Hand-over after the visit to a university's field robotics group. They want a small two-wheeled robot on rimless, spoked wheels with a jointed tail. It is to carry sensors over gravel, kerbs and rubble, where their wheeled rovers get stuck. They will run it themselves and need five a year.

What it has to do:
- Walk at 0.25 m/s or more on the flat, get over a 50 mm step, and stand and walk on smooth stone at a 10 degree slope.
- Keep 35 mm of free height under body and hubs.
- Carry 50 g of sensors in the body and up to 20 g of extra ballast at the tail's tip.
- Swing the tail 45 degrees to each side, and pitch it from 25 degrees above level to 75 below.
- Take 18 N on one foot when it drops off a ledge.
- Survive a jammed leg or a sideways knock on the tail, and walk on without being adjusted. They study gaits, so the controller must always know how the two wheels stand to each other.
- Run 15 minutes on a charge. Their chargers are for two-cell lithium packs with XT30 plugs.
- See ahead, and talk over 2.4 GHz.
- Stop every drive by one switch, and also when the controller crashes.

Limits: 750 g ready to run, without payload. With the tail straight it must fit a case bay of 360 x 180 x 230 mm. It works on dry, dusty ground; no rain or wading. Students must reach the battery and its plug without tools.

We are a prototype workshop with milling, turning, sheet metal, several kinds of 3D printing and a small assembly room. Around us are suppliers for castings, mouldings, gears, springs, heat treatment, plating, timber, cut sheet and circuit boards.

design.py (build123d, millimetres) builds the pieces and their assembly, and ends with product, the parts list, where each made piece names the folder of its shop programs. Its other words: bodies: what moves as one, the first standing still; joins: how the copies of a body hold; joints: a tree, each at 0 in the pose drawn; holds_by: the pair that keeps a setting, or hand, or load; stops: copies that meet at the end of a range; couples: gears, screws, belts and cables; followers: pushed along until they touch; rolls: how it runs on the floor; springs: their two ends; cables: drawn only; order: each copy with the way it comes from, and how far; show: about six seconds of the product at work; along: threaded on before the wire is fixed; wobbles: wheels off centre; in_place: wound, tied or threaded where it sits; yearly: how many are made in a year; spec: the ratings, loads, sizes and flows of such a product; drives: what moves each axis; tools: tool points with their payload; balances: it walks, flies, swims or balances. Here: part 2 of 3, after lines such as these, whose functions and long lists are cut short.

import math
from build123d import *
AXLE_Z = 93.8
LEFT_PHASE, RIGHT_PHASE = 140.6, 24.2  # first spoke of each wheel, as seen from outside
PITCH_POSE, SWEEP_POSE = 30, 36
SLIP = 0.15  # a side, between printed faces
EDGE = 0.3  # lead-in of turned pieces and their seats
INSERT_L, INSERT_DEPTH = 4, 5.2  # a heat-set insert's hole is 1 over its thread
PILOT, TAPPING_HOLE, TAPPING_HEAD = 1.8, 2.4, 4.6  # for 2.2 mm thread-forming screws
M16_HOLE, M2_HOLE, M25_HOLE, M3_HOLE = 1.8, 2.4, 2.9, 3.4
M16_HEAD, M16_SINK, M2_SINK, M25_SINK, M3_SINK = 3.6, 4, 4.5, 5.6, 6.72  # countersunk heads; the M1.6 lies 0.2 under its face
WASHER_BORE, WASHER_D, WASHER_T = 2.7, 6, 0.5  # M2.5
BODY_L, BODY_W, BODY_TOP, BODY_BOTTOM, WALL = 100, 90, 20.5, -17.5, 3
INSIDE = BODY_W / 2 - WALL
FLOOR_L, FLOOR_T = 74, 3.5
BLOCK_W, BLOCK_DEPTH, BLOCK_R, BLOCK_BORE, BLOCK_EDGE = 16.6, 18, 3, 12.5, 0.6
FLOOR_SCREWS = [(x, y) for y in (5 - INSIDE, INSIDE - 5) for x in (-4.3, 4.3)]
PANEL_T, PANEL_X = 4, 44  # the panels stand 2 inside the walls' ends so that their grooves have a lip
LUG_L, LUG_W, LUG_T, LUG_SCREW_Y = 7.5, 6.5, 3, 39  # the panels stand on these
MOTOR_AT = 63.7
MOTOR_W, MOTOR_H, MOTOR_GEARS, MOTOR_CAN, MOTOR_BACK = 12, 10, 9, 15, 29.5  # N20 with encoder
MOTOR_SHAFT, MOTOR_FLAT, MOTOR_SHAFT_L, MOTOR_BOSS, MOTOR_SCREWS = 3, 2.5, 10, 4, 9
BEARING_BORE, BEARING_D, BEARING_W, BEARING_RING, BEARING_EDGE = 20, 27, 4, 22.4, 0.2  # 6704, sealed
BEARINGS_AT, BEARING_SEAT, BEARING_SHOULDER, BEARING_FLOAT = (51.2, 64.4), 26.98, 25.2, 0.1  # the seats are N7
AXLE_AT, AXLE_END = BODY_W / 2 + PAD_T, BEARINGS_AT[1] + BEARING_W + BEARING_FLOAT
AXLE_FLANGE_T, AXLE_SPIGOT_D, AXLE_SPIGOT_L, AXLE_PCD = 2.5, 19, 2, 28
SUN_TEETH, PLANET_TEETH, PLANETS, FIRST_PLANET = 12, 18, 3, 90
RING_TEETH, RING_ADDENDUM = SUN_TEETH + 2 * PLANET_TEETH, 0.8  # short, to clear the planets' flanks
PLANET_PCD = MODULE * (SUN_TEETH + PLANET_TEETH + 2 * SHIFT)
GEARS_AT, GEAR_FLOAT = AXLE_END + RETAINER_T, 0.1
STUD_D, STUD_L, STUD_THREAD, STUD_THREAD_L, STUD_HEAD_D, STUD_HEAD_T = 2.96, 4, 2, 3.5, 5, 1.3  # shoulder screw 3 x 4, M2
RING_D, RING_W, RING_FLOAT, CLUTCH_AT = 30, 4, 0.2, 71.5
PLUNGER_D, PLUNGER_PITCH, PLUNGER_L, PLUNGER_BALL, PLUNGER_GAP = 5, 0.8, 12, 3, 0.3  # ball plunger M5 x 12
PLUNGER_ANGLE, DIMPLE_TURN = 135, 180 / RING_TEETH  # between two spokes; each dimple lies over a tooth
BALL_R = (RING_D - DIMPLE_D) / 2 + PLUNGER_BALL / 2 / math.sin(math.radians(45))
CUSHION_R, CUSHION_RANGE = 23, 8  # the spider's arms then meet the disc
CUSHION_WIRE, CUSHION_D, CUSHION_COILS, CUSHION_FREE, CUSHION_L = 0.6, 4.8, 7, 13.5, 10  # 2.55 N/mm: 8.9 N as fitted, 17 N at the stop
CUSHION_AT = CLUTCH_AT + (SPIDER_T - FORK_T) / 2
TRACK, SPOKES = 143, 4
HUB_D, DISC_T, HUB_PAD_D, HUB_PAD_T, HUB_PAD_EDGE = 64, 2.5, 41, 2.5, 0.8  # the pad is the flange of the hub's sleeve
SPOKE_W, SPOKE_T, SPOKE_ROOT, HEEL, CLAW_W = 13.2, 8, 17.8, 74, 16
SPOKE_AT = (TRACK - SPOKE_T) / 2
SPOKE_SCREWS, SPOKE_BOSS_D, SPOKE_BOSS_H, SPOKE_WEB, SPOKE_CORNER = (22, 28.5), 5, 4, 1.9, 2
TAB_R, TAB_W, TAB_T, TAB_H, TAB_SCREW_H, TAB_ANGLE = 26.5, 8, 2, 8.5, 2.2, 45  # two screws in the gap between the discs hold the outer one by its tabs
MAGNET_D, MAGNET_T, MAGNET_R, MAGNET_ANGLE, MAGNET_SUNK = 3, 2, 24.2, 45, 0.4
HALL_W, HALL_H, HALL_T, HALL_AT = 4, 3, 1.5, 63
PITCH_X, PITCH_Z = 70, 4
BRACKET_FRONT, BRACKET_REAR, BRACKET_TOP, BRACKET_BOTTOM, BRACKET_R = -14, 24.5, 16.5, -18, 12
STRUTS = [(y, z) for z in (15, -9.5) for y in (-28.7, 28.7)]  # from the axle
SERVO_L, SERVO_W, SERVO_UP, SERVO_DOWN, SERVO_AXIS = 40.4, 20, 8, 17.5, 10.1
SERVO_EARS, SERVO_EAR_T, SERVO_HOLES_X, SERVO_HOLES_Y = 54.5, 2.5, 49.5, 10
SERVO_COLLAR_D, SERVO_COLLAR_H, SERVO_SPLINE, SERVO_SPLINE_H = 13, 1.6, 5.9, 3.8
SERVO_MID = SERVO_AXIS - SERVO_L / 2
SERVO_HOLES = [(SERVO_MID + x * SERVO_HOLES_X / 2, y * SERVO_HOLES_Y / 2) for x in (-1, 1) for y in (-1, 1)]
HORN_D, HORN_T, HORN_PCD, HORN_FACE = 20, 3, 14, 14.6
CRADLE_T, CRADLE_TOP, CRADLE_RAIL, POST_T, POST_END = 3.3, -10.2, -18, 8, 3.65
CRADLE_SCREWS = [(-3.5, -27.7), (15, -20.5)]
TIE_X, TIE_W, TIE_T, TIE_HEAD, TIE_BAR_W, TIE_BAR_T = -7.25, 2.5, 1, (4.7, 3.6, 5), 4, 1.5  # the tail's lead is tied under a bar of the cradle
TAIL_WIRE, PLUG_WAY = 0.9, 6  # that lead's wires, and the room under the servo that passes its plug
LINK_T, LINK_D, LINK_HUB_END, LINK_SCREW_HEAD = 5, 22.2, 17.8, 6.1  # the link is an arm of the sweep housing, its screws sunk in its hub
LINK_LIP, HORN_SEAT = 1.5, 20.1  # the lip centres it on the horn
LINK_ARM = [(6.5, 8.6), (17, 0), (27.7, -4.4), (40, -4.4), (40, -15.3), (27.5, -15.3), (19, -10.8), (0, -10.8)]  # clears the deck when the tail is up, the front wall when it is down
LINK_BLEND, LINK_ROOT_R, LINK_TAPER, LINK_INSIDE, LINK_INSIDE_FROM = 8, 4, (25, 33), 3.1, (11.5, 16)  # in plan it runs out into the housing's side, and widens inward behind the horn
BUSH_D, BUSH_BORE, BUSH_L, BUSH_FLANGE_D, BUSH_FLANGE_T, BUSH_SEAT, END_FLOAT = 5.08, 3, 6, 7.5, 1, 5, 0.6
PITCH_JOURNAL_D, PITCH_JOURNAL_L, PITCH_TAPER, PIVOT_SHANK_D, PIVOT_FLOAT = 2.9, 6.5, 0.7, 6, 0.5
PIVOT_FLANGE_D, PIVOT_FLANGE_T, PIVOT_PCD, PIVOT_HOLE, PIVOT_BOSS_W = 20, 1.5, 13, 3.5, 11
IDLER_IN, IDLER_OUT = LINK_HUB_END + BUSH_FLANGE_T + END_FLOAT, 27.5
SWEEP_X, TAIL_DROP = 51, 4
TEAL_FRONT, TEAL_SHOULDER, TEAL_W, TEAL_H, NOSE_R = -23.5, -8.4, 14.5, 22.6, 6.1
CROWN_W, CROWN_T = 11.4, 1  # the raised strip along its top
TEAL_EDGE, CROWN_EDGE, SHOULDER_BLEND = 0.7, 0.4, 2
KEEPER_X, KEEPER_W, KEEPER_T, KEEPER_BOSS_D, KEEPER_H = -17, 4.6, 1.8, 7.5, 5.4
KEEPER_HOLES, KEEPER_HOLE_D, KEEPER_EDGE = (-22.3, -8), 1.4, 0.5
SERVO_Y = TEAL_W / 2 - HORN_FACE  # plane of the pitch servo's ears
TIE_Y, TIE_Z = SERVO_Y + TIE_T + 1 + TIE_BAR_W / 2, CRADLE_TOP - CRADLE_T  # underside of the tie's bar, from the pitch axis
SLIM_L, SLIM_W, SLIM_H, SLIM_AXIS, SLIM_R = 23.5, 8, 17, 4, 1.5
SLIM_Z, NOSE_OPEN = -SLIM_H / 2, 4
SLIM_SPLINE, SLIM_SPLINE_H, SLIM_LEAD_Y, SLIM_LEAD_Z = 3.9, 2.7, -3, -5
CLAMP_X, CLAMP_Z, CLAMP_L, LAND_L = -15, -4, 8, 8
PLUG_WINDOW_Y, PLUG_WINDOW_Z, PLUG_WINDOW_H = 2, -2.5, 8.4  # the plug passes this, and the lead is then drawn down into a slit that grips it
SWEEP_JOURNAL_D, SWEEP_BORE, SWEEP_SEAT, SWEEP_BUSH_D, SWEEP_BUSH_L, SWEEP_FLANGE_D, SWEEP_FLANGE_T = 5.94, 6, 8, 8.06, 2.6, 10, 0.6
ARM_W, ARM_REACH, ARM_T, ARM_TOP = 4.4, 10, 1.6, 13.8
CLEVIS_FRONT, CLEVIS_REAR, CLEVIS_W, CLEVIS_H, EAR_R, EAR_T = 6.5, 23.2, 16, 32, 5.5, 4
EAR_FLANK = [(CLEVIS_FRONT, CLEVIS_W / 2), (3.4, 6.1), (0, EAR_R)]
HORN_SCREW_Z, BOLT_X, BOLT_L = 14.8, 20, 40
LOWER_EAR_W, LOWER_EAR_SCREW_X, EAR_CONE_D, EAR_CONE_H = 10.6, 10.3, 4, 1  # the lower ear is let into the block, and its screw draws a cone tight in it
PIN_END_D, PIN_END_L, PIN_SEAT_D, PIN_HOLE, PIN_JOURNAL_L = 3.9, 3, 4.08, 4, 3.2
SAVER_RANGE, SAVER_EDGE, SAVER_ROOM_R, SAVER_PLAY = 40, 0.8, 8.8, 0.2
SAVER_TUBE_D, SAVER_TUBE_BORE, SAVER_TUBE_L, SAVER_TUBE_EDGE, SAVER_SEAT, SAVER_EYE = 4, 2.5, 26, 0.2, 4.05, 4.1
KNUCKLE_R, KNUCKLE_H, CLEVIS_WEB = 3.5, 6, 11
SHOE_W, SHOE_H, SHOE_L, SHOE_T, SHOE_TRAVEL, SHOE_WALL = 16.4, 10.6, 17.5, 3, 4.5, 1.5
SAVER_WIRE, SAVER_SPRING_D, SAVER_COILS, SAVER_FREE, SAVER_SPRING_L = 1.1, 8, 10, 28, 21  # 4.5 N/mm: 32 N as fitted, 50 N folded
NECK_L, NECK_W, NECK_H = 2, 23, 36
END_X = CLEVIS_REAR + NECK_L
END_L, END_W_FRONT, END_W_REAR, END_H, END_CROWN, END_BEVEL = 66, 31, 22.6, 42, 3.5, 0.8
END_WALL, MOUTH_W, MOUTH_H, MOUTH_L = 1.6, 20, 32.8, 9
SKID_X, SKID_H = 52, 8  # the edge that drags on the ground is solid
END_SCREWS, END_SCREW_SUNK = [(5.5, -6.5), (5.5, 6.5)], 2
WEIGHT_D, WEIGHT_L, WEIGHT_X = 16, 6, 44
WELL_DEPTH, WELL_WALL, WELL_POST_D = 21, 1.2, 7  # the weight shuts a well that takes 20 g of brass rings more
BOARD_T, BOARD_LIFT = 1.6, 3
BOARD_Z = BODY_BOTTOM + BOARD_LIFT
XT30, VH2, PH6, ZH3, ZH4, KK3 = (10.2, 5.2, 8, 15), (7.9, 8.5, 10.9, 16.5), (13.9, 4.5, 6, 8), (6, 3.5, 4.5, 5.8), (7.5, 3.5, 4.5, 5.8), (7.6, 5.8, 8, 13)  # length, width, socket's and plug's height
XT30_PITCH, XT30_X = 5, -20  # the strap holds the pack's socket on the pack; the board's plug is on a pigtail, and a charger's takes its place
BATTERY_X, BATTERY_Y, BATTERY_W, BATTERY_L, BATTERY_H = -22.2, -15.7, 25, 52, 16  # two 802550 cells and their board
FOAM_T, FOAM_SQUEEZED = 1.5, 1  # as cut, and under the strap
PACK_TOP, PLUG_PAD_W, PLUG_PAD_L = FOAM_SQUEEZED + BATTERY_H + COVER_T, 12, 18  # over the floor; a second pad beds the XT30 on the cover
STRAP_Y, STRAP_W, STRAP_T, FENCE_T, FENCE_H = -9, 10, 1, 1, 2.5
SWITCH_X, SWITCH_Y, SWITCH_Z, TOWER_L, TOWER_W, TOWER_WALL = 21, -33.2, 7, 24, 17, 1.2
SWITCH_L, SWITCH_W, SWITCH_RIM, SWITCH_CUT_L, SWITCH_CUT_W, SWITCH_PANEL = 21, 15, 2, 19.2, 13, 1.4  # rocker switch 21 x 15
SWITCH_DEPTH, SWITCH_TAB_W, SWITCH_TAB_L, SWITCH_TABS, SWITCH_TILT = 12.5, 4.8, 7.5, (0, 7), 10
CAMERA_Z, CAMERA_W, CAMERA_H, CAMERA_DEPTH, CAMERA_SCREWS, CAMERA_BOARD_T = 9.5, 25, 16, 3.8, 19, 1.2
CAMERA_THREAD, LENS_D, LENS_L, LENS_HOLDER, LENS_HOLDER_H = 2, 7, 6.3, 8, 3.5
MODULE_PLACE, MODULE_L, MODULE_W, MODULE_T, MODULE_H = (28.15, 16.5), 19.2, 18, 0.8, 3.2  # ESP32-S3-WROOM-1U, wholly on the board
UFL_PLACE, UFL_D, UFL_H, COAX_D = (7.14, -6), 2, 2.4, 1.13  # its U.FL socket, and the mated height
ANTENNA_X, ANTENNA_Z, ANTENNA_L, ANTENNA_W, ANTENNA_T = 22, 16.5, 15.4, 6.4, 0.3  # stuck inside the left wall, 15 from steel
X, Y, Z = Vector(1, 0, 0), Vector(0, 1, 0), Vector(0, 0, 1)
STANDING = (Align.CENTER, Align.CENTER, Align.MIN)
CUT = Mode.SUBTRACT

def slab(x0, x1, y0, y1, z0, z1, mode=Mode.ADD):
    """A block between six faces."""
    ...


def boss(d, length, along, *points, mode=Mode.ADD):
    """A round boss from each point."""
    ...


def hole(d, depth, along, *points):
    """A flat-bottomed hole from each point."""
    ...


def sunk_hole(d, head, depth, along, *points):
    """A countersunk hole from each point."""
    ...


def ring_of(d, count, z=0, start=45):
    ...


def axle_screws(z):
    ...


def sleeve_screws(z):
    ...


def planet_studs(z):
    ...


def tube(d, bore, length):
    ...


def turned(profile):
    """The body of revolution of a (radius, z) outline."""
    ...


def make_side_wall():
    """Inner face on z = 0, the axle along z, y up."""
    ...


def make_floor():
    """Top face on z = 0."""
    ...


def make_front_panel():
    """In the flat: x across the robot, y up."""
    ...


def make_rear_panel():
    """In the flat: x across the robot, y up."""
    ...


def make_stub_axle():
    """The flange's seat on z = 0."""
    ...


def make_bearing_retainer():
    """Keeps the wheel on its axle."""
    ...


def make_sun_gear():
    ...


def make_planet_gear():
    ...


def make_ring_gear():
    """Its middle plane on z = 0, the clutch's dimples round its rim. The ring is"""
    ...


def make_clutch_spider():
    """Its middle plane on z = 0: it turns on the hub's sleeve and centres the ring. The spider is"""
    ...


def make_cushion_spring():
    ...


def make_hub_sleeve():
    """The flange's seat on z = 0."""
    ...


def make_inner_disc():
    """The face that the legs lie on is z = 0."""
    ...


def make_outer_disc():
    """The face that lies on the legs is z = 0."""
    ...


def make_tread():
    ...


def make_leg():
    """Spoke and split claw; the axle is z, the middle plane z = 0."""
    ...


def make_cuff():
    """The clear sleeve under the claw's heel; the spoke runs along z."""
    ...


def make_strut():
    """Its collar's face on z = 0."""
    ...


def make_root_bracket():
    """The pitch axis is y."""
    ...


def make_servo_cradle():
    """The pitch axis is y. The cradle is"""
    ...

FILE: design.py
def make_idler_bush():
    """The flange's seat on z = 0."""
    c = EDGE
    return turned([(BUSH_BORE / 2, -BUSH_L), (BUSH_D / 2 - c, -BUSH_L), (BUSH_D / 2, c - BUSH_L), (BUSH_D / 2, 0), (BUSH_FLANGE_D / 2, 0), (BUSH_FLANGE_D / 2, BUSH_FLANGE_T),
                   (BUSH_BORE / 2 + c, BUSH_FLANGE_T), (BUSH_BORE / 2, BUSH_FLANGE_T - c)])


PITCH_PIN = [(0, IDLER_IN - IDLER_OUT - PITCH_JOURNAL_L), (PITCH_JOURNAL_D / 2 - PITCH_TAPER, IDLER_IN - IDLER_OUT - PITCH_JOURNAL_L),
             (PITCH_JOURNAL_D / 2, IDLER_IN - IDLER_OUT - PITCH_JOURNAL_L + PITCH_TAPER), (PITCH_JOURNAL_D / 2, IDLER_IN - IDLER_OUT), (PIVOT_SHANK_D / 2, IDLER_IN - IDLER_OUT),
             (PIVOT_SHANK_D / 2, 0), (PIVOT_FLANGE_D / 2, 0), (PIVOT_FLANGE_D / 2, PIVOT_FLANGE_T), (0, PIVOT_FLANGE_T)]
SWEEP_PIN = [(0, -EAR_T - PIN_END_L), (PIN_END_D / 2 - EDGE, -EAR_T - PIN_END_L), (PIN_END_D / 2, EDGE - EAR_T - PIN_END_L), (PIN_END_D / 2, -EAR_T), (PIN_SEAT_D / 2, EDGE - EAR_T), (PIN_SEAT_D / 2, 0),
             (SWEEP_JOURNAL_D / 2, 0), (SWEEP_JOURNAL_D / 2, PIN_JOURNAL_L - EDGE), (SWEEP_JOURNAL_D / 2 - EDGE, PIN_JOURNAL_L), (0, PIN_JOURNAL_L)]


def make_pitch_pin():
    """Tapered journal, shank and flange."""
    with BuildPart() as pin:
        with BuildSketch(Plane.XZ):
            Polygon(*PITCH_PIN, align=None)
        revolve(axis=Axis.Z)
        hole(PIVOT_HOLE, PIVOT_FLANGE_T, Z, *ring_of(PIVOT_PCD, 2, start=0))
    return pin.part


def make_sweep_pin():
    """The end that stands out under the ear, the knurled seat, and the journal, whose shoulder is z = 0."""
    return turned(SWEEP_PIN)


def make_sweep_bush():
    """The flange's seat on z = 0."""
    c = EDGE
    return turned([(SWEEP_BORE / 2, -SWEEP_BUSH_L), (SWEEP_BUSH_D / 2 - c, -SWEEP_BUSH_L), (SWEEP_BUSH_D / 2, c - SWEEP_BUSH_L), (SWEEP_BUSH_D / 2, 0), (SWEEP_FLANGE_D / 2, 0),
                   (SWEEP_FLANGE_D / 2, SWEEP_FLANGE_T), (SWEEP_BORE / 2 + c, SWEEP_FLANGE_T), (SWEEP_BORE / 2, SWEEP_FLANGE_T - c)])


def link_arm():
    """The housing's arm about the pitch axis: its side view, cut to its plan."""
    side, face, end = TEAL_W / 2, SWEEP_X + TEAL_FRONT, LINK_ARM[3][0]
    with BuildPart() as arm:
        with BuildSketch(Plane.XZ) as view:
            Polygon(*reversed(LINK_ARM), align=None)
            fillet([v for v in view.vertices() if LINK_D / 2 < v.X < end and v.Y > -TAIL_DROP - TEAL_H / 2 + 0.01], LINK_BLEND)
            Circle(LINK_D / 2)
        extrude(amount=-LINK_HUB_END)
        with BuildSketch():
            Polygon((-LINK_D, side), (LINK_INSIDE_FROM[0], side), (LINK_INSIDE_FROM[1], LINK_INSIDE), (face, LINK_INSIDE), (face, side), (end, side), (end, side + LINK_T),
                    (LINK_TAPER[1], side + LINK_T), (LINK_TAPER[0], LINK_HUB_END), (-LINK_D, LINK_HUB_END), align=None)
        extrude(amount=LINK_D, both=True, mode=Mode.INTERSECT)
        # Its blend into the housing's front face
        (x0, z0), (x1, z1) = LINK_ARM[1:3]
        corner = z0 + (z1 - z0) * (face - x0) / (x1 - x0)
        with BuildSketch(Plane.XZ.offset(-LINK_INSIDE)) as root:
            Polygon((x0, z0), (x0, -LINK_D / 4), (face + 1, -LINK_D / 4), (face + 1, LINK_D / 4), (face, LINK_D / 4), (face, corner), align=None)
            fillet(root.vertices().sort_by_distance((face, corner, 0))[0], LINK_ROOT_R)
        extrude(amount=LINK_INSIDE - side)
    return arm.part


def make_sweep_housing():
    """The teal housing, in one piece with the arm that links it to the pitch servo's horn; the sweep axis is z."""
    neck, top, side = TEAL_SHOULDER + TEAL_W / 2 - NOSE_R, TEAL_H / 2, TEAL_W / 2
    front, wide, high = SLIM_AXIS - SLIM_L - SLIP, SLIM_W / 2 + SLIP, SLIM_H / 2 + SLIP
    on_horn, hub_end = Vector(-SWEEP_X, side, TAIL_DROP), Vector(-SWEEP_X, LINK_HUB_END, TAIL_DROP)
    with BuildPart() as housing:
        with BuildSketch(Plane.XY.offset(-top)) as plan:
            Polygon((TEAL_FRONT, -side), (TEAL_SHOULDER, -side), (neck, -NOSE_R), (0, -NOSE_R), (0, NOSE_R), (neck, NOSE_R), (TEAL_SHOULDER, side), (TEAL_FRONT, side), align=None)
            Circle(NOSE_R)
            fillet(plan.vertices().group_by(Axis.X)[1], SHOULDER_BLEND)
            fillet(plan.vertices().filter_by_position(Axis.X, neck - 0.01, neck + 0.01), SHOULDER_BLEND / 2)
        extrude(amount=TEAL_H - CROWN_T)
        fillet(housing.edges().group_by(Axis.Z)[-1].sort_by(Axis.X)[1:], TEAL_EDGE)
        with BuildSketch(Plane.XY.offset(top)):
            Rectangle(-TEAL_FRONT, CROWN_W, align=(Align.MAX, Align.CENTER))
            Circle(CROWN_W / 2)
        extrude(amount=-CROWN_T - TEAL_EDGE)
        fillet(housing.edges().group_by(Axis.Z)[-1], CROWN_EDGE)
        # The arm, with its lip round the horn and its seat for the idler bush
        with Locations((-SWEEP_X, 0, TAIL_DROP)):
            add(link_arm())
        boss(LINK_D, LINK_LIP, -Y, on_horn)
        for x, z, _ in ring_of(HORN_PCD, 4, start=0):
            hole(M3_HOLE, LINK_T, Y, on_horn + (x, 0, z))
            hole(LINK_SCREW_HEAD, LINK_HUB_END, Y, on_horn + (x, LINK_T, z))
        sunk_hole(HORN_SEAT, HORN_SEAT + 2 * EDGE, LINK_LIP, Y, on_horn - Y * LINK_LIP)
        hole(6.1, 2, Y, on_horn)  # over the horn's screw
        sunk_hole(BUSH_SEAT, BUSH_SEAT + 2 * EDGE, LINK_HUB_END - side, -Y, hub_end)
        # The servo's pocket with its land and set screw, the way of its spline, and of its plug and lead
        slab(front, NOSE_R, -wide, wide, -high, high, CUT)
        slab(NOSE_OPEN, NOSE_R, -NOSE_R, NOSE_R, -high, high, CUT)
        slab(CLAMP_X - LAND_L / 2, CLAMP_X + LAND_L / 2, -wide, -SLIM_W / 2, -high, high)
        hole(M3_HOLE, side + LINK_T, Y, (CLAMP_X, 0, CLAMP_Z))
        hole(4, INSERT_L, -Y, (CLAMP_X, side + LINK_T, CLAMP_Z))
        slab(0, NOSE_R, -SLIM_SPLINE / 2 - SLIP, SLIM_SPLINE / 2 + SLIP, 0, top, CUT)
        slab(TEAL_FRONT, front, -wide, PLUG_WINDOW_Y, PLUG_WINDOW_Z, PLUG_WINDOW_Z + PLUG_WINDOW_H, CUT)
        slab(TEAL_FRONT, front, SLIM_LEAD_Y - TAIL_WIRE / 2, SLIM_LEAD_Y + TAIL_WIRE / 2, SLIM_LEAD_Z - 1.5 * TAIL_WIRE, PLUG_WINDOW_Z, CUT)
        # Seats of the bushes; the keeper's pegs, its screw and the driver's way to it
        for way in (-1, 1):
            sunk_hole(SWEEP_SEAT, SWEEP_SEAT + 2 * EDGE, top - high, -way * Z, (0, 0, way * top))
        boss(KEEPER_HOLE_D - 2 * SLIP, 0.8, Z, *[(x, 0, top) for x in KEEPER_HOLES])
        sunk_hole(M2_HOLE, M2_SINK, top - high, Z, (KEEPER_X, 0, high))
        hole(M2_SINK + 0.5, top - high, Z, (KEEPER_X, 0, -top))
    return housing.part


def make_keeper():
    """The bar with a boss on the housing's top; its screw on the origin."""
    first, last = (x - KEEPER_X for x in KEEPER_HOLES)
    with BuildPart() as keeper:
        with BuildSketch():
            with Locations(((first + last) / 2, 0)):
                RectangleRounded(last - first + 4, KEEPER_W, 1.2)
        extrude(amount=KEEPER_T)
        boss(KEEPER_BOSS_D, KEEPER_H, Z, (0, 0, 0))
        fillet(keeper.edges().group_by(Axis.Z)[-1], KEEPER_EDGE)
        hole(KEEPER_HOLE_D, KEEPER_T, Z, (first, 0, 0), (last, 0, 0))
        hole(3, INSERT_L + 0.5, Z, (0, 0, 0))
    return keeper.part


def ear_outline():
    mirrored = [(x, -y) for x, y in EAR_FLANK]
    with BuildSketch() as outline:
        with BuildLine():
            ThreePointArc(*EAR_FLANK)
            ThreePointArc(EAR_FLANK[-1], (-EAR_R, 0), mirrored[-1])
            ThreePointArc(*mirrored)
            Line(mirrored[0], EAR_FLANK[0])
        make_face()
    return outline.sketch


def arm_outline(play=0):
    with BuildSketch() as outline:
        Circle(SWEEP_JOURNAL_D / 2 + play)
        Rectangle(ARM_REACH + play, ARM_W + 2 * play, align=(Align.MIN, Align.CENTER))
    return outline.sketch


def make_clevis():
    """The pale block with its upper ear; the sweep axis is z."""
    top, ear = CLEVIS_H / 2, CLEVIS_H / 2 - EAR_T
    with BuildPart() as clevis:
        with BuildSketch():
            with Locations((CLEVIS_FRONT, 0)):
                Rectangle(CLEVIS_REAR - CLEVIS_FRONT, CLEVIS_W, align=(Align.MIN, Align.CENTER))
        extrude(amount=top, both=True)
        fillet(clevis.edges().filter_by(Axis.Z).group_by(Axis.X)[-1], SAVER_EDGE)
        extrude(Pos(0, 0, ear) * ear_outline(), amount=EAR_T, dir=Z)
        hole(M2_HOLE, EAR_T, Z, (0, 0, ear))
        hole(4.3, top - HORN_SCREW_Z, -Z, (0, 0, top))
        hole(M2_HOLE, CLEVIS_H, -Z, (BOLT_X, 0, top))
        # Pockets for the horn and the lower ear
        extrude(Pos(0, 0, ARM_TOP) * arm_outline(SLIP), amount=ear - ARM_TOP - ARM_T - 0.3, mode=CUT)
        slab(CLEVIS_FRONT, CLEVIS_REAR, -LOWER_EAR_W / 2 - SLIP, LOWER_EAR_W / 2 + SLIP, -top, -ear, CUT)
        hole(PILOT, 8.5, Z, (LOWER_EAR_SCREW_X, 0, -ear))
        sunk_hole(EAR_CONE_D, EAR_CONE_D + 2 * EAR_CONE_H, EAR_CONE_H + 0.3, Z, (LOWER_EAR_SCREW_X, 0, -ear))
        # The saver's tube, and fans for the end cap's knuckles, whose flanks are its stops
        with BuildSketch(*[Plane(origin=(BOLT_X, 0, z)) for z in (-ear, CLEVIS_WEB / 2)]):
            Circle(KNUCKLE_R + SAVER_PLAY)
            with PolarLocations(0, 3, start_angle=-SAVER_RANGE, angular_range=2 * SAVER_RANGE, endpoint=True):
                Rectangle(CLEVIS_W, 2 * KNUCKLE_R, align=(Align.MIN, Align.CENTER))
        extrude(amount=ear - CLEVIS_WEB / 2, mode=CUT)
        hole(SAVER_SEAT, SAVER_TUBE_L, Z, (BOLT_X, 0, -ear))
    return clevis.part


def make_lower_ear():
    """Its underside on z = 0."""
    with BuildPart() as ear:
        extrude(ear_outline(), amount=EAR_T, dir=Z)
        slab(CLEVIS_FRONT, CLEVIS_REAR, -LOWER_EAR_W / 2, LOWER_EAR_W / 2, 0, EAR_T)
        with Locations((LOWER_EAR_SCREW_X, 0, EAR_T)):
            Cone(EAR_CONE_D / 2 + EAR_CONE_H, EAR_CONE_D / 2, EAR_CONE_H, align=STANDING)
        sunk_hole(PIN_HOLE, PIN_HOLE + 2 * EDGE, EAR_T, -Z, (0, 0, EAR_T))
        hole(TAPPING_HOLE, EAR_T + EAR_CONE_H, Z, (LOWER_EAR_SCREW_X, 0, 0))
        hole(TAPPING_HEAD, EAR_T - 2, Z, (LOWER_EAR_SCREW_X, 0, 0))
        hole(3, EAR_T, Z, (BOLT_X, 0, 0))  # for the cross bolt's insert
    return ear.part


def make_end_cap():
    """The neck of the end block; the block's face is x = 0."""
    w, h, pivot = MOUTH_W - 2 * SLIP, MOUTH_H - 2 * SLIP, BOLT_X - END_X
    wide, high, seat = SHOE_W / 2 + SLIP, SHOE_H / 2 + SLIP, SHOE_T + SAVER_SPRING_L - NECK_L
    knuckles = (-CLEVIS_WEB / 2 - SAVER_PLAY - KNUCKLE_H, CLEVIS_WEB / 2 + SAVER_PLAY)
    with BuildPart() as cap:
        with BuildSketch(Plane.YZ):
            Rectangle(NECK_W, NECK_H)
        extrude(amount=-NECK_L)
        # Spigot into the block, with the box of the saver's shoe and spring
        slab(0, MOUTH_L, -w / 2, w / 2, -MOUTH_H / 2, h / 2)
        chamfer(cap.faces().sort_by(Axis.X)[-1].edges(), 0.4)
        slab(0, seat + SHOE_WALL, -wide - SHOE_WALL, wide + SHOE_WALL, -high - SHOE_WALL, high + SHOE_WALL)
        slab(-NECK_L, SHOE_L + SHOE_TRAVEL - NECK_L, -wide, wide, -high, high, CUT)
        hole(SAVER_SPRING_D + 2 * SAVER_PLAY, seat, X, (0, 0, 0))
        hole(PILOT, 8, Z, *[(x, y, -MOUTH_H / 2) for x, y in END_SCREWS])
        # Hollow in which the clevis's corners swing, and the two knuckles
        hole(2 * SAVER_ROOM_R, MOUTH_H, Z, (pivot, 0, -MOUTH_H / 2))
        with BuildSketch(*[Plane(origin=(pivot, 0, z)) for z in knuckles]):
            Circle(KNUCKLE_R)
            Rectangle(SAVER_ROOM_R, 2 * KNUCKLE_R, align=(Align.MIN, Align.CENTER))
            Circle(SAVER_EYE / 2, mode=CUT)
        extrude(amount=KNUCKLE_H)
    return cap.part


def make_saver_shoe():
    """Its face on the clevis is x = 0. The shoe is"""
    with BuildPart() as shoe:
        slab(0, SHOE_L, -SHOE_W / 2, SHOE_W / 2, -SHOE_H / 2, SHOE_H / 2)
        chamfer(shoe.faces().sort_by(Axis.X)[-1].edges(), EDGE)
        hole(SAVER_SPRING_D + 2 * SAVER_PLAY, SHOE_L, X, (SHOE_T, 0, 0))
    return shoe.part


def make_saver_spring():
    return tube(SAVER_SPRING_D, SAVER_SPRING_D - 2 * SAVER_WIRE, SAVER_SPRING_L)


def make_saver_tube():
    """The cross bolt clamps it between clevis and lower ear, and so leaves the knuckles free. The tube is"""
    r, c = SAVER_TUBE_D / 2, SAVER_TUBE_EDGE
    return turned([(SAVER_TUBE_BORE / 2, 0), (r, 0), (r, SAVER_TUBE_L - c), (r - c, SAVER_TUBE_L), (SAVER_TUBE_BORE / 2, SAVER_TUBE_L)])


def end_plan(wall=0):
    front, rear = END_W_FRONT / 2 - wall, END_W_REAR / 2 - wall
    with BuildSketch() as plan:
        with BuildLine():
            Polyline((END_L - wall / 2, rear), (wall, front), (wall, -front), (END_L - wall / 2, -rear))
            ThreePointArc((END_L - wall / 2, -rear), (END_L + END_CROWN - wall, 0), (END_L - wall / 2, rear))
        make_face()
    return plan.sketch


def make_end_block():
    """Its open face on x = 0."""
    with BuildPart() as block:
        extrude(end_plan(), amount=END_H / 2, both=True)
        chamfer(block.edges().group_by(Axis.Z)[0] + block.edges().group_by(Axis.Z)[-1], END_BEVEL)
        # Hollow, with a sill for the cap's screws
        extrude(end_plan(END_WALL), amount=END_H / 2 - END_WALL, both=True, mode=CUT)
        slab(END_WALL, MOUTH_L, END_WALL - END_W_FRONT / 2, END_W_FRONT / 2 - END_WALL, END_WALL - END_H / 2, -MOUTH_H / 2)
        slab(0, END_WALL, -MOUTH_W / 2, MOUTH_W / 2, -MOUTH_H / 2, MOUTH_H / 2, CUT)
        hole(TAPPING_HOLE, (END_H - MOUTH_H) / 2, Z, *[(x, y, -END_H / 2) for x, y in END_SCREWS])
        hole(TAPPING_HEAD, END_SCREW_SUNK, Z, *[(x, y, -END_H / 2) for x, y in END_SCREWS])
        # Solid skid, and the ballast's well with its post
        with BuildSketch(Plane.XY.offset(END_WALL - END_H / 2)):
            add(end_plan())
            Rectangle(2 * SKID_X, END_W_FRONT, mode=CUT)
        extrude(amount=SKID_H - END_WALL, dir=Z)
        boss(WEIGHT_D + 2 * (SLIP + WELL_WALL), WELL_DEPTH + WELL_WALL, Z, (WEIGHT_X, 0, -END_H / 2))
        sunk_hole(WEIGHT_D + 2 * SLIP, WEIGHT_D + 2 * (SLIP + EDGE), WELL_DEPTH, Z, (WEIGHT_X, 0, -END_H / 2))
        boss(WELL_POST_D, WELL_DEPTH - WEIGHT_L, Z, (WEIGHT_X, 0, WEIGHT_L - END_H / 2))
        hole(4, INSERT_DEPTH, Z, (WEIGHT_X, 0, WEIGHT_L - END_H / 2))
    return block.part


def make_tip_weight():
    """Its face on the post is z = 0. The weight is"""
    sink = (M3_SINK - M3_HOLE) / 2
    return turned([(M3_HOLE / 2, 0), (WEIGHT_D / 2, 0), (WEIGHT_D / 2, WEIGHT_L), (M3_SINK / 2, WEIGHT_L), (M3_HOLE / 2, WEIGHT_L - sink)])


# ---------------------------------------------------------------- Bought units

def make_gear_motor():
    """N20; the gearbox's front on z = 0."""
    end = -MOTOR_GEARS - MOTOR_CAN
    with BuildPart() as motor:
        slab(-MOTOR_W / 2, MOTOR_W / 2, -MOTOR_H / 2, MOTOR_H / 2, -1.5, 0)
        slab(-MOTOR_W / 2, MOTOR_W / 2, -MOTOR_H / 2, MOTOR_H / 2, -MOTOR_GEARS, 1 - MOTOR_GEARS)
        boss(2, MOTOR_GEARS - 1, -Z, *[(way * (MOTOR_W / 2 - 1.1), way * (1.1 - MOTOR_H / 2), -0.5) for way in (-1, 1)])
        boss(5.8, 3.2, Z, (-1.8, -1.8, 0.8 - MOTOR_GEARS))  # a middle gear
        boss(MOTOR_BOSS, 0.8, Z, (0, 0, 0))
        hole(MOTOR_SHAFT + 0.06, 3, -Z, (0, 0, 1))
        hole(1.6, 1.5, -Z, *ring_of(MOTOR_SCREWS, 2, start=0))
        with BuildSketch(Plane.XY.offset(-MOTOR_GEARS)):
            Circle(MOTOR_W / 2)
            Rectangle(MOTOR_W + 1, MOTOR_H, mode=Mode.INTERSECT)
        extrude(amount=-MOTOR_CAN)
        boss(4, MOTOR_BACK + end, -Z, (0, 0, end))
        slab(-MOTOR_W / 2, MOTOR_W / 2, -MOTOR_H / 2, MOTOR_H / 2, end - 2, end - 1)  # the encoder's board
        boss(7.6, 2, Z, (0, 0, -MOTOR_BACK))  # and its magnet
    return motor.part


def make_motor_shaft():
    """The flat faces x."""
    with BuildPart() as shaft:
        boss(MOTOR_SHAFT, MOTOR_SHAFT_L + 4.5, Z, (0, 0, -4.5))
        slab(MOTOR_FLAT - MOTOR_SHAFT / 2, MOTOR_SHAFT, -MOTOR_SHAFT, MOTOR_SHAFT, 1, MOTOR_SHAFT_L, CUT)
        boss(7.4, 2.8, Z, (0, 0, -4.5))  # the last gear
    return shaft.part


def make_bearing_inner_ring():
    bore, c = BEARING_BORE / 2, BEARING_EDGE
    return turned([(bore, c), (bore + c, 0), (BEARING_RING / 2, 0), (BEARING_RING / 2, BEARING_W), (bore + c, BEARING_W), (bore, BEARING_W - c)])


def make_bearing_outer_ring():
    seal, land, rim, c = BEARING_RING / 2 + 0.05, BEARING_D / 2 - 1, BEARING_D / 2, BEARING_EDGE
    return turned([(seal, 0.3), (land, 0.3), (land, 0), (rim - c, 0), (rim, c), (rim, BEARING_W - c), (rim - c, BEARING_W), (land, BEARING_W), (land, BEARING_W - 0.3), (seal, BEARING_W - 0.3)])


def make_clutch_plunger():
    """Its nose on z = 0, toward z."""
    with BuildPart() as plunger:
        boss(PLUNGER_D, PLUNGER_L, -Z, (0, 0, 0))
        chamfer(plunger.edges().filter_by(GeomType.CIRCLE), 0.4)
        hole(PLUNGER_BALL + 0.05, 0.6 * PLUNGER_L, -Z, (0, 0, 0))
        slab(-PLUNGER_D, PLUNGER_D, -0.4, 0.4, -PLUNGER_L, 0.9 - PLUNGER_L, CUT)
    return plunger.part


def make_clutch_ball():
    with BuildPart() as ball:
        Sphere(PLUNGER_BALL / 2)
    return ball.part


def make_pitch_servo():
    """The ears' underside on z = 0, the output along z."""
    with BuildPart() as case:
        with BuildSketch(Plane.XY.offset(-SERVO_DOWN)):
            with Locations((SERVO_MID, 0)):
                RectangleRounded(SERVO_L, SERVO_W, 1)
        extrude(amount=SERVO_UP + SERVO_DOWN)
        with BuildSketch():
            with Locations((SERVO_MID, 0)):
                RectangleRounded(SERVO_EARS, SERVO_W, 1.6)
            with Locations(*SERVO_HOLES):
                Circle(1.6, mode=CUT)  # with their eyelets
        extrude(amount=SERVO_EAR_T)
        boss(SERVO_COLLAR_D, SERVO_COLLAR_H, Z, (0, 0, SERVO_UP))
        boss(8, SERVO_COLLAR_H, Z, (-7, 0, SERVO_UP))
        hole(SERVO_SPLINE + 0.1, 5, -Z, (0, 0, SERVO_UP + SERVO_COLLAR_H))
    return case.part


def splined_output(d, teeth, low, top, height, screw, depth):
    with BuildPart() as output:
        boss(d, top - low, Z, (0, 0, low))
        with Locations((0, 0, top - height / 2 + 0.2)):
            with PolarLocations(d / 2, teeth):
                Box(0.1 * d, 1.3 * d / teeth, height - 0.4, mode=CUT)
        hole(screw, depth, -Z, (0, 0, top))
    return output.part


def make_pitch_output():
    collar = SERVO_UP + SERVO_COLLAR_H
    return splined_output(SERVO_SPLINE, 25, collar - 4.9, collar + SERVO_SPLINE_H, SERVO_SPLINE_H, 3, 6)


def make_pitch_horn():
    low, top = SERVO_UP + SERVO_COLLAR_H + 0.5, SERVO_UP + SERVO_COLLAR_H + SERVO_SPLINE_H
    with BuildPart() as horn:
        boss(HORN_D, HORN_T, -Z, (0, 0, HORN_FACE))
        boss(9, HORN_FACE - low, Z, (0, 0, low))
        hole(SERVO_SPLINE + 0.02, top - low, Z, (0, 0, low))
        hole(3.2, HORN_FACE, Z, (0, 0, 0))
        hole(3, HORN_T, -Z, *ring_of(HORN_PCD, 4, HORN_FACE, start=0))
    return horn.part


def make_sweep_servo():
    """Its bottom on z = 0, the output along z."""
    with BuildPart() as case:
        with BuildSketch():
            with Locations((SLIM_AXIS - SLIM_L / 2, 0)):
                RectangleRounded(SLIM_L, SLIM_W, SLIM_R)
        extrude(amount=SLIM_H)
        hole(SLIM_SPLINE + 0.1, 4, -Z, (0, 0, SLIM_H))
    return case.part


def make_sweep_output():
    return splined_output(SLIM_SPLINE, 20, SLIM_H - 3.9, SLIM_H + SLIM_SPLINE_H, SLIM_SPLINE_H, 2, 4.2)


def make_sweep_horn():
    top, low = ARM_TOP - SLIM_Z, SLIM_H + 0.4
    with BuildPart() as horn:
        extrude(Pos(0, 0, top - ARM_T) * arm_outline(), amount=ARM_T)
        boss(SWEEP_JOURNAL_D, top - low, Z, (0, 0, low))
        hole(SLIM_SPLINE + 0.02, SLIM_H + SLIM_SPLINE_H, Z, (0, 0, 0))
        hole(2.2, top, Z, (0, 0, 0))
    return horn.part


def make_index_magnet():
    with BuildPart() as magnet:
        Cylinder(MAGNET_D / 2, MAGNET_T, align=STANDING)
    return magnet.part


def make_hall_switch():
    """TO-92 flat, its sensing face on z = 0."""
    with BuildPart() as switch:
        slab(-HALL_W / 2, HALL_W / 2, -HALL_H / 2, HALL_H / 2, -HALL_T, 0)
        chamfer(switch.edges().filter_by(Axis.Y).group_by(Axis.Z)[-1], 0.6)
    return switch.part


def make_camera():
    """The board's front on z = 0, the lens toward -z."""
    with BuildPart() as camera:
        with BuildSketch():
            RectangleRounded(CAMERA_W - 1, CAMERA_H, BLOCK_R)
            with GridLocations(CAMERA_SCREWS, 0, 2, 1):
                Circle(1.1, mode=CUT)
        extrude(amount=CAMERA_BOARD_T)
        slab(-6, 6, -4, 7, CAMERA_BOARD_T, CAMERA_BOARD_T + 2.2)  # processor under its shield
        slab(-LENS_HOLDER / 2, LENS_HOLDER / 2, -LENS_HOLDER / 2, LENS_HOLDER / 2, -LENS_HOLDER_H, 0)
        boss(LENS_D, LENS_L, -Z, (0, 0, 0))
        hole(3, 0.6, Z, (0, 0, -LENS_L))
    return camera.part

def make_radio_module():
    """Its board's underside on z = 0, with the shield and the U.FL socket."""
    x, y = UFL_PLACE
    with BuildPart() as module:
        Box(MODULE_L, MODULE_W, MODULE_T, align=STANDING)
        Box(MODULE_L - 1.7, MODULE_W - 2.3, MODULE_H, align=STANDING)
        slab(x - 2.2, MODULE_L / 2, -MODULE_W / 2, y + 2.2, MODULE_T, MODULE_H, CUT)
        boss(UFL_D, 1.25, Z, (x, y, MODULE_T))
    return module.part


def make_antenna():
    """A flexible foil; its sticky back on z = 0."""
    with BuildPart() as antenna:
        with BuildSketch():
            RectangleRounded(ANTENNA_L, ANTENNA_W, 0.5)
        extrude(amount=ANTENNA_T)
    return antenna.part


def make_antenna_plug():
    """U.FL, as mated on the module's board, z = 0; its cable leaves toward -y."""
    with BuildPart() as plug:
        boss(UFL_D + 0.8, UFL_H - 0.4, Z, (0, 0, 0.4))
        slab(-0.9, 0.9, -3.5, 0, UFL_H - 1.6, UFL_H)
        hole(UFL_D, 1.25, Z, (0, 0, 0))
    return plug.part


def make_battery():
    with BuildPart() as battery:
        Box(BATTERY_W, BATTERY_L, BATTERY_H, align=STANDING)
        fillet(battery.edges().filter_by(Axis.Y), 1.5)
    return battery.part


def make_battery_strap():
    """Round the battery, its cover and socket, their pads and the floor; the floor's top is z = 0."""
    low, high, side = STRAP_T - FLOOR_T, PACK_TOP, BATTERY_W / 2
    x, half, top = XT30_X - BATTERY_X, XT30[0] / 2, high + FOAM_SQUEEZED + XT30[1]
    with BuildSketch(Plane.XZ) as inside:
        Polygon((-side, low), (side, low), (side, high), (x + half, top), (x - half, top), (-side, high), align=None)
    with BuildPart() as strap:
        with BuildSketch(Plane.XZ):
            offset(inside.sketch_local, STRAP_T)
            add(inside.sketch_local, mode=CUT)
        extrude(amount=STRAP_W / 2, both=True)
    return strap.part


def make_lead_tie():
    """Closed round the cradle's bar and the lead, its tail cut off; the bar's underside is z = 0."""
    middle = (TIE_BAR_T - TAIL_WIRE) / 2
    with BuildPart() as tie:
        with BuildSketch(Plane.YZ):
            with Locations((0, middle)):
                RectangleRounded(TIE_BAR_W + 2 * TIE_T, TIE_BAR_T + TAIL_WIRE + 2 * TIE_T, TIE_T)
                Rectangle(TIE_BAR_W, TIE_BAR_T + TAIL_WIRE, mode=CUT)
        extrude(amount=TIE_W / 2, both=True)
        with Locations((0, TIE_BAR_W / 2, middle)):
            Box(*TIE_HEAD, align=(Align.CENTER, Align.MIN, Align.CENTER))
    return tie.part


def make_main_switch():
    """The rim's underside on z = 0."""
    end = SWITCH_CUT_L / 2 - 0.2
    with BuildPart() as housing:
        Box(SWITCH_L, SWITCH_W, SWITCH_RIM, align=STANDING)
        fillet(housing.edges().filter_by(Axis.Z), 1)
        chamfer(housing.faces().sort_by(Axis.Z)[-1].edges(), 0.5)
        with Locations((0, 0, -SWITCH_DEPTH / 2)):
            Box(SWITCH_CUT_L - 0.3, SWITCH_CUT_W - 0.3, SWITCH_DEPTH)
        with BuildSketch(Plane.XZ):  # snap wedges
            Polygon((end, -0.8), (end + 0.75, -2.9), (end, -SWITCH_DEPTH * 0.65), align=None)
            mirror(about=Plane.YZ)
        extrude(amount=SWITCH_CUT_W * 0.22, both=True)
        with Locations((0, 0, -4.6)):
            Box(SWITCH_CUT_L - 2.3, SWITCH_CUT_W - 1.7, SWITCH_L, align=STANDING, mode=CUT)
        hole(1.3, SWITCH_CUT_W - 0.8, Y, (0, 0.4 - SWITCH_CUT_W / 2, SWITCH_RIM / 2))
        with Locations(*[(x, 0, -SWITCH_DEPTH - SWITCH_TAB_L / 2) for x in SWITCH_TABS]):
            Box(0.8, SWITCH_TAB_W, SWITCH_TAB_L)
        hole(SWITCH_TAB_W / 3.5, 2, X, *[(x - 1, 0, -SWITCH_DEPTH - SWITCH_TAB_L * 0.6) for x in SWITCH_TABS])
    return housing.part


def make_switch_rocker():
    r, top = SWITCH_CUT_L / 2 - 1.3, SWITCH_RIM / 2 + 0.3
    rise = top + r * math.tan(math.radians(SWITCH_TILT))
    with BuildPart() as level:
        with BuildSketch(Plane.XZ):
            Circle(r)
            Polygon((-r, -2), (r, -2), (r, rise), (0, top), (-r, rise), align=None, mode=Mode.INTERSECT)
        extrude(amount=SWITCH_CUT_W / 2 - 1, both=True)
        boss(1.2, SWITCH_CUT_W - 0.9, Y, (0, 0.45 - SWITCH_CUT_W / 2, 0))
    with BuildPart() as rocker:
        with Locations(Location((0, 0, SWITCH_RIM / 2), (0, -SWITCH_TILT, 0))):
            add(level.part)
    return rocker.part


def make_socket(length, width, height, _):
    with BuildPart() as socket:
        Box(length, width, height, align=STANDING)
        slab(0.6 - length / 2, length / 2 - 0.6, 0.5 - width / 2, width / 2 - 0.5, 1.2, height, CUT)
        slab(-0.8, 0.8, 0, width / 2, 1.2, height, CUT)
    return socket.part


def make_plug(length, width, height, top):
    """Its plug with the key, as mated."""
    with BuildPart() as plug:
        slab(0.62 - length / 2, length / 2 - 0.62, 0.52 - width / 2, width / 2 - 0.52, 1.2, top)
        slab(-0.75, 0.75, 0, width / 2, 1.2, top)
        slab(-length / 2, length / 2, 0.52 - width / 2, width / 2 - 0.52, top - 0.8, top)  # grip
    return plug.part


# ---------------------------------------------------------------- Standard parts

def make_screw(kind, d, length, head, height):
    """kind: a socket cap, a button, a pan with a cross recess, or a countersunk head."""
    tip = [(0, -length), (0.2 if d == 2.2 else 0.38 * d, -length), (d / 2, (0.8 if d == 2.2 else 0.12) * d - length)]
    top = 0 if kind == "sunk" else height
    crown = {"cap": [(d / 2, 0), (head / 2, 0), (head / 2, 0.9 * height), (head / 2 - 0.1 * height, height)],
             "button": [(d / 2, 0), (head / 2, 0), (head / 2, 0.15 * height), (0.45 * head, 0.42 * height), (0.34 * head, 0.78 * height), (0.2 * head, height)],
             "pan": [(d / 2, 0), (head / 2, 0), (head / 2, 0.45 * height), (0.43 * head, 0.78 * height), (0.3 * head, height)],
             "sunk": [(d / 2, -height), (head / 2, 0)]}[kind]
    with BuildPart() as screw:
        with BuildSketch(Plane.XZ):
            Polygon(*tip, *crown, (0, top), align=None)
        revolve(axis=Axis.Z)
        with BuildSketch(Plane.XY.offset(top)):
            if kind == "pan":
                Rectangle(0.55 * head, 0.14 * head)
                Rectangle(0.14 * head, 0.55 * head)
            else:
                RegularPolygon((0.4 if kind == "cap" else 0.32) * d, 6, major_radius=False)
        extrude(amount=-0.55 * height, mode=CUT)
    return screw.part


def make_set_screw():
    with BuildPart() as screw:
        boss(3, CLAMP_L, -Z, (0, 0, 0))
        chamfer(screw.edges().group_by(Axis.Z)[0], 0.35)
        with BuildSketch():
            RegularPolygon(0.75, 6, major_radius=False)
        extrude(amount=-2, mode=CUT)
    return screw.part


def make_planet_screw():
    """Shoulder screw; the shoulder's seat on z = 0."""
    top = STUD_L + STUD_HEAD_T
    with BuildPart() as screw:
        boss(STUD_THREAD, STUD_THREAD_L, -Z, (0, 0, 0))
        boss(STUD_D, STUD_L, Z, (0, 0, 0))
        boss(STUD_HEAD_D, STUD_HEAD_T, -Z, (0, 0, top))
        chamfer(screw.edges().group_by(Axis.Z)[0], 0.2)
        with BuildSketch(Plane.XY.offset(top)):
            RegularPolygon(0.75, 6, major_radius=False)
        extrude(amount=-STUD_HEAD_T, mode=CUT)
    return screw.part


def make_washer():
    return tube(WASHER_D, WASHER_BORE, WASHER_T)


def make_insert(d):
    return turned([(d / 2, -INSERT_L), (d / 2 + 0.5, -INSERT_L), (d / 2 + 0.5, 0), (d / 2, 0)])


# ---------------------------------------------------------------- Frames of the assembly

def at(point, up=Z):
    """The place of a screw or insert whose head looks along up."""
    return Plane(origin=point, z_dir=up).location


BODY = Pos(0, 0, AXLE_Z)
SIDES = [BODY * Rot(90, 0, 0), BODY * Rot(0, 0, 180) * Rot(90, 0, 0)]  # left, right: z outward along the axle, y up
PHASES = (LEFT_PHASE, RIGHT_PHASE)
WHEELS = [side * Rot(0, 0, phase) for side, phase in zip(SIDES, PHASES)]
# The gears stand in mesh with each wheel's ring
MESHES = [phase - DIMPLE_TURN for phase in PHASES]
PLANET_ANGLES = [FIRST_PLANET + k * 360 / PLANETS for k in range(PLANETS)]
PLANET_PLACES = [side * Rot(0, 0, a) * Pos(PLANET_PCD / 2, 0, GEARS_AT) * Rot(0, 0, (mesh - a) * RING_TEETH / PLANET_TEETH) for side, mesh in zip(SIDES, MESHES) for a in PLANET_ANGLES]
SUNS = [side * Rot(0, 0, FIRST_PLANET + (180 * (PLANET_TEETH + 1) - (mesh - FIRST_PLANET) * RING_TEETH) / SUN_TEETH) for side, mesh in zip(SIDES, MESHES)]
SPIDERS = [wheel * Rot(0, 0, PLUNGER_ANGLE) * Pos(0, 0, CLUTCH_AT) for wheel in WHEELS]
PLUNGERS = [spider * Rot(0, 0, a) * Rot(0, -90, 0) for spider in SPIDERS for a in (0, 180)]  # z toward the axle
CUSHIONS = [spider * Rot(0, 0, a) * Pos(CUSHION_R, -CUSHION_L / 2, CUSHION_AT - CLUTCH_AT) * Rot(-90, 0, 0) for spider in SPIDERS for a in (90, 270)]  # z along the spring
TABS = [wheel * Rot(0, 0, TAB_ANGLE + a) * Pos(TAB_R + TAB_T, 0, SPOKE_AT + TAB_SCREW_H) * Rot(0, 90, 0) for wheel in WHEELS for a in (0, 180)]  # z away from the axle
LEGS = [wheel * Pos(0, 0, TRACK / 2) * Rot(0, 0, k * 360 / SPOKES) for wheel in WHEELS for k in range(SPOKES)]
FLOOR = BODY * Pos(0, 0, BODY_BOTTOM)
BOARD_TOP = BODY * Pos(0, 0, BOARD_Z + BOARD_T)
ACROSS = BODY * Plane.YZ.location  # x across the robot, y up, z to the tail
CAMERA = ACROSS * Pos(0, CAMERA_Z, -PANEL_X)
SWITCH = BODY * Pos(SWITCH_X, SWITCH_Y, SWITCH_Z)
UFL = BOARD_TOP * Pos(MODULE_PLACE) * Pos(*UFL_PLACE, MODULE_T)
PAIR = FLOOR * Pos(XT30_X, STRAP_Y - STRAP_W / 2 + XT30[2], PACK_TOP + FOAM_SQUEEZED + XT30[1] / 2) * Rot(90, 0, 0)  # the XT30, its plug to the left
ROOT = BODY * Pos(PITCH_X, 0, PITCH_Z)
SERVO = ROOT * Pos(0, SERVO_Y, 0) * Rot(-90, 0, 0)
PIVOT = ROOT * Pos(0, IDLER_OUT, 0) * Rot(-90, 0, 0)
PITCHED = ROOT * Rot(0, -PITCH_POSE, 0)
HORN = PITCHED * Pos(0, SERVO_Y, 0) * Rot(-90, 0, 0)
LINK = HORN * Pos(0, 0, HORN_FACE)
TEAL = PITCHED * Pos(SWEEP_X, 0, -TAIL_DROP)
CLAMP = TEAL * Pos(CLAMP_X, 0, CLAMP_Z) * Rot(-90, 0, 0)
SWEPT = TEAL * Rot(0, 0, SWEEP_POSE)
LOWER_EAR = SWEPT * Pos(0, 0, -CLEVIS_H / 2)
END = SWEPT * Pos(END_X, 0, 0)
SAVER_SPRING = END * Pos(SHOE_T - NECK_L, 0, 0) * Rot(0, 90, 0)  # z along it
WEIGHT = END * Pos(WEIGHT_X, 0, WEIGHT_L - END_H / 2) * Rot(180, 0, 0)

if __name__ == "__main__":
    wall, leg, cuff, tread, inner_disc, outer_disc = make_side_wall(), make_leg(), make_cuff(), make_tread(), make_inner_disc(), make_outer_disc()
    axle, retainer, sun, planet, ring = make_stub_axle(), make_bearing_retainer(), make_sun_gear(), make_planet_gear(), make_ring_gear()
    strut, sweep_bush, motor, shaft, plunger, ball = make_strut(), make_sweep_bush(), make_gear_motor(), make_motor_shaft(), make_clutch_plunger(), make_clutch_ball()
    inner_ring, outer_ring, magnet, hall = make_bearing_inner_ring(), make_bearing_outer_ring(), make_index_magnet(), make_hall_switch()
    sleeve, spider, cushion_spring = make_hub_sleeve(), make_clutch_spider(), make_cushion_spring()
    insert_m2, insert_m25, insert_m3 = make_insert(2), make_insert(2.5), make_insert(3)
    washer, planet_screw = make_washer(), make_planet_screw()
    motor_screw, axle_screw, sleeve_screw = make_screw("sunk", 1.6, 6, M16_HEAD, 1), make_screw("sunk", 2.5, 6, M25_SINK, 1.55), make_screw("sunk", 2, 5, M2_SINK, 1.24)
    panel_screw, floor_screw = make_screw("sunk", 2, 10, M2_SINK, 1.24), make_screw("sunk", 3, 8, M3_SINK, 1.86)
    short_tapping, long_tapping = make_screw("pan", 2.2, 6.5, 4.2, 1.8), make_screw("pan", 2.2, 9.5, 4.2, 1.8)
    servo_screw, link_screw, pivot_screw = make_screw("button", 3, 6, 5.7, 1.65), make_screw("button", 3, 8, 5.7, 1.65), make_screw("button", 2.5, 6, 4.7, 1.4)
    strut_screw, camera_screw = make_screw("cap", 2.5, 16, 4.5, 2.5), make_screw("cap", 2, 8, 3.8, 2)
    assembly = Compound(children=[
        FLOOR * make_floor(),  # Floor-1
        *[side * Pos(0, 0, INSIDE) * wall for side in SIDES],  # Side wall
        ACROSS * Pos(0, 0, -PANEL_X - PANEL_T) * make_front_panel(),  # Front panel-1
        ACROSS * Pos(0, 0, PANEL_X) * make_rear_panel(),  # Rear panel-1
        *[FLOOR * at((x * (PANEL_X + PANEL_T / 2), y * LUG_SCREW_Y, 0), -Z) * panel_screw for x in (-1, 1) for y in (-1, 1)],  # Panel screw
        *[FLOOR * at((x, y, 0), -Z) * insert_m3 for x, y in FLOOR_SCREWS],  # Floor insert
        *[FLOOR * at((x, y, -FLOOR_T), -Z) * floor_screw for x, y in FLOOR_SCREWS],  # Floor screw
        *[side * Pos(p) * insert_m25 for side in SIDES for p in axle_screws(AXLE_AT)],  # Axle insert
        *[side * Pos(0, 0, AXLE_AT) * axle for side in SIDES],  # Stub axle
        *[side * Pos(p) * axle_screw for side in SIDES for p in axle_screws(AXLE_AT + AXLE_FLANGE_T)],  # Axle screw
        *[side * Pos(0, 0, MOTOR_AT) * motor for side in SIDES],  # Gear motor
        *[side * Pos(p) * motor_screw for side in SIDES for p in ring_of(MOTOR_SCREWS, 2, AXLE_END - (M16_SINK - M16_HEAD) / 2, start=0)],  # Motor screw
        *[side * Pos(0, 0, z) * inner_ring for side in SIDES for z in BEARINGS_AT],  # Bearing inner ring
        *[wheel * Pos(0, 0, z) * outer_ring for wheel in WHEELS for z in BEARINGS_AT],  # Bearing outer ring
        *[side * Pos(0, 0, AXLE_END) * retainer for side in SIDES],  # Bearing retainer
        *[place * Pos(0, 0, MOTOR_AT) * shaft for place in SUNS],  # Motor shaft
        *[place * Pos(0, 0, GEARS_AT + GEAR_FLOAT) * sun for place in SUNS],  # Sun gear
        *[place * Pos(0, 0, GEAR_FLOAT / 2) * planet for place in PLANET_PLACES],  # Planet gear
        *[side * Pos(p) * planet_screw for side in SIDES for p in planet_studs(GEARS_AT)],  # Planet screw
        *[side * Rot(0, 0, mesh) * Pos(0, 0, CLUTCH_AT) * ring for side, mesh in zip(SIDES, MESHES)],  # Ring gear
        *[place * spider for place in SPIDERS],  # Clutch spider
        *[place * Pos(0, 0, -RING_D / 2 - PLUNGER_GAP) * plunger for place in PLUNGERS],  # Clutch plunger
        *[place * Pos(0, 0, -BALL_R) * ball for place in PLUNGERS],  # Clutch ball
        *[place * cushion_spring for place in CUSHIONS],  # Cushion spring
        *[wheel * Pos(0, 0, SPOKE_AT - DISC_T) * sleeve for wheel in WHEELS],  # Hub sleeve
        *[wheel * Pos(p) * sleeve_screw for wheel in WHEELS for p in sleeve_screws(SPOKE_AT)],  # Sleeve screw
        *[wheel * Pos(0, 0, SPOKE_AT) * inner_disc for wheel in WHEELS],  # Inner disc
        *[wheel * Pos(0, 0, SPOKE_AT + SPOKE_T) * outer_disc for wheel in WHEELS],  # Outer disc
        *[place * leg for place in LEGS],  # Leg
        *[place * tread for place in LEGS],  # Tread
        *[place * Pos(HEEL, 0, 0) * Rot(0, -90, 0) * cuff for place in LEGS],  # Cuff
        *[place * Pos(r, 0, SPOKE_BOSS_H + SPOKE_WEB - SPOKE_T / 2) * short_tapping for place in LEGS for r in SPOKE_SCREWS],  # Leg screw
        *[place * short_tapping for place in TABS],  # Hub screw
        *[wheel * Rot(0, 0, MAGNET_ANGLE) * Pos(MAGNET_R, 0, SPOKE_AT - DISC_T + MAGNET_SUNK) * magnet for wheel in WHEELS],  # Index magnet
        *[side * Pos(0, -MAGNET_R, HALL_AT) * hall for side in SIDES],  # Hall switch
        *[ACROSS * Pos(y, z, PANEL_X + PANEL_T) * strut for y, z in STRUTS],  # Strut
        *[ACROSS * at((y, z, PITCH_X + BRACKET_FRONT), -Z) * insert_m25 for y, z in STRUTS],  # Strut insert
        *[ACROSS * at((y, z, PANEL_X), -Z) * washer for y, z in STRUTS],  # Strut washer
        *[ACROSS * at((y, z, PANEL_X - WASHER_T), -Z) * strut_screw for y, z in STRUTS],  # Strut screw
        ROOT * make_root_bracket(),  # Root bracket-1
        ROOT * make_servo_cradle(),  # Servo cradle-1
        *[ROOT * at((x, y, CRADLE_TOP - CRADLE_T), -Z) * long_tapping for x, y in CRADLE_SCREWS],  # Cradle screw
        *[SERVO * Pos(x, y, 0) * insert_m3 for x, y in SERVO_HOLES],  # Servo insert
        *[SERVO * Pos(x, y, SERVO_EAR_T) * servo_screw for x, y in SERVO_HOLES],  # Servo screw
        SERVO * make_pitch_servo(),  # Pitch servo-1
        HORN * make_pitch_output(),  # Pitch output-1
        HORN * make_pitch_horn(),  # Pitch horn-1
        LINK * servo_screw,  # Pitch horn screw-1
        *[LINK * Pos(p) * link_screw for p in ring_of(HORN_PCD, 4, LINK_T, start=0)],  # Link screw
        PITCHED * at((0, LINK_HUB_END, 0), Y) * make_idler_bush(),  # Idler bush-1
        *[PIVOT * Pos(p) * insert_m25 for p in ring_of(PIVOT_PCD, 2, start=0)],  # Pivot insert
        PIVOT * make_pitch_pin(),  # Pitch pin-1
        *[PIVOT * Pos(p) * washer for p in ring_of(PIVOT_PCD, 2, PIVOT_FLANGE_T, start=0)],  # Pivot washer
        *[PIVOT * Pos(p) * pivot_screw for p in ring_of(PIVOT_PCD, 2, PIVOT_FLANGE_T + WASHER_T, start=0)],  # Pivot screw
        ROOT * Pos(TIE_X, TIE_Y, TIE_Z) * make_lead_tie(),  # Lead tie-1
        TEAL * make_sweep_housing(),  # Sweep housing-1
        *[TEAL * at(way * TEAL_H / 2 * Z, way * Z) * sweep_bush for way in (1, -1)],  # Sweep bush
        TEAL * Pos(0, 0, SLIM_Z) * make_sweep_servo(),  # Sweep servo-1
        CLAMP * Pos(0, 0, TEAL_W / 2 + LINK_T) * insert_m3,  # Clamp insert-1
        CLAMP * Pos(0, 0, SLIM_W / 2 + CLAMP_L) * make_set_screw(),  # Set screw-1
        TEAL * Pos(KEEPER_X, 0, TEAL_H / 2) * make_keeper(),  # Keeper-1
        TEAL * at((KEEPER_X, 0, TEAL_H / 2), -Z) * insert_m2,  # Keeper insert-1
        TEAL * at((KEEPER_X, 0, SLIM_H / 2 + SLIP), -Z) * make_screw("sunk", 2, 6, M2_SINK, 1.24),  # Keeper screw-1
        SWEPT * Pos(0, 0, SLIM_Z) * make_sweep_output(),  # Sweep output-1
        SWEPT * Pos(0, 0, SLIM_Z) * make_sweep_horn(),  # Sweep horn-1
        SWEPT * make_clevis(),  # Clevis-1
        SWEPT * Pos(0, 0, HORN_SCREW_Z) * make_screw("pan", 2, 6, 4, 1.6),  # Sweep horn screw-1
        LOWER_EAR * make_lower_ear(),  # Lower ear-1
        LOWER_EAR * Pos(0, 0, EAR_T) * make_sweep_pin(),  # Sweep pin-1
        LOWER_EAR * at((LOWER_EAR_SCREW_X, 0, EAR_T - 2), -Z) * long_tapping,  # Ear screw-1
        LOWER_EAR * at((BOLT_X, 0, 0), -Z) * insert_m2,  # Cross insert-1
        SWEPT * Pos(BOLT_X, 0, CLEVIS_H / 2) * make_screw("cap", 2, BOLT_L, 3.8, 2),  # Cross bolt-1
        LOWER_EAR * Pos(BOLT_X, 0, EAR_T) * make_saver_tube(),  # Saver tube-1
        SWEPT * Pos(CLEVIS_REAR, 0, 0) * make_saver_shoe(),  # Saver shoe-1
        SAVER_SPRING * make_saver_spring(),  # Saver spring-1
        END * make_end_cap(),  # End cap-1
        END * make_end_block(),  # End block-1
        *[END * at((x, y, END_SCREW_SUNK - END_H / 2), -Z) * long_tapping for x, y in END_SCREWS],  # End screw
        WEIGHT * insert_m3,  # Weight insert-1
        WEIGHT * make_tip_weight(),  # Tip weight-1
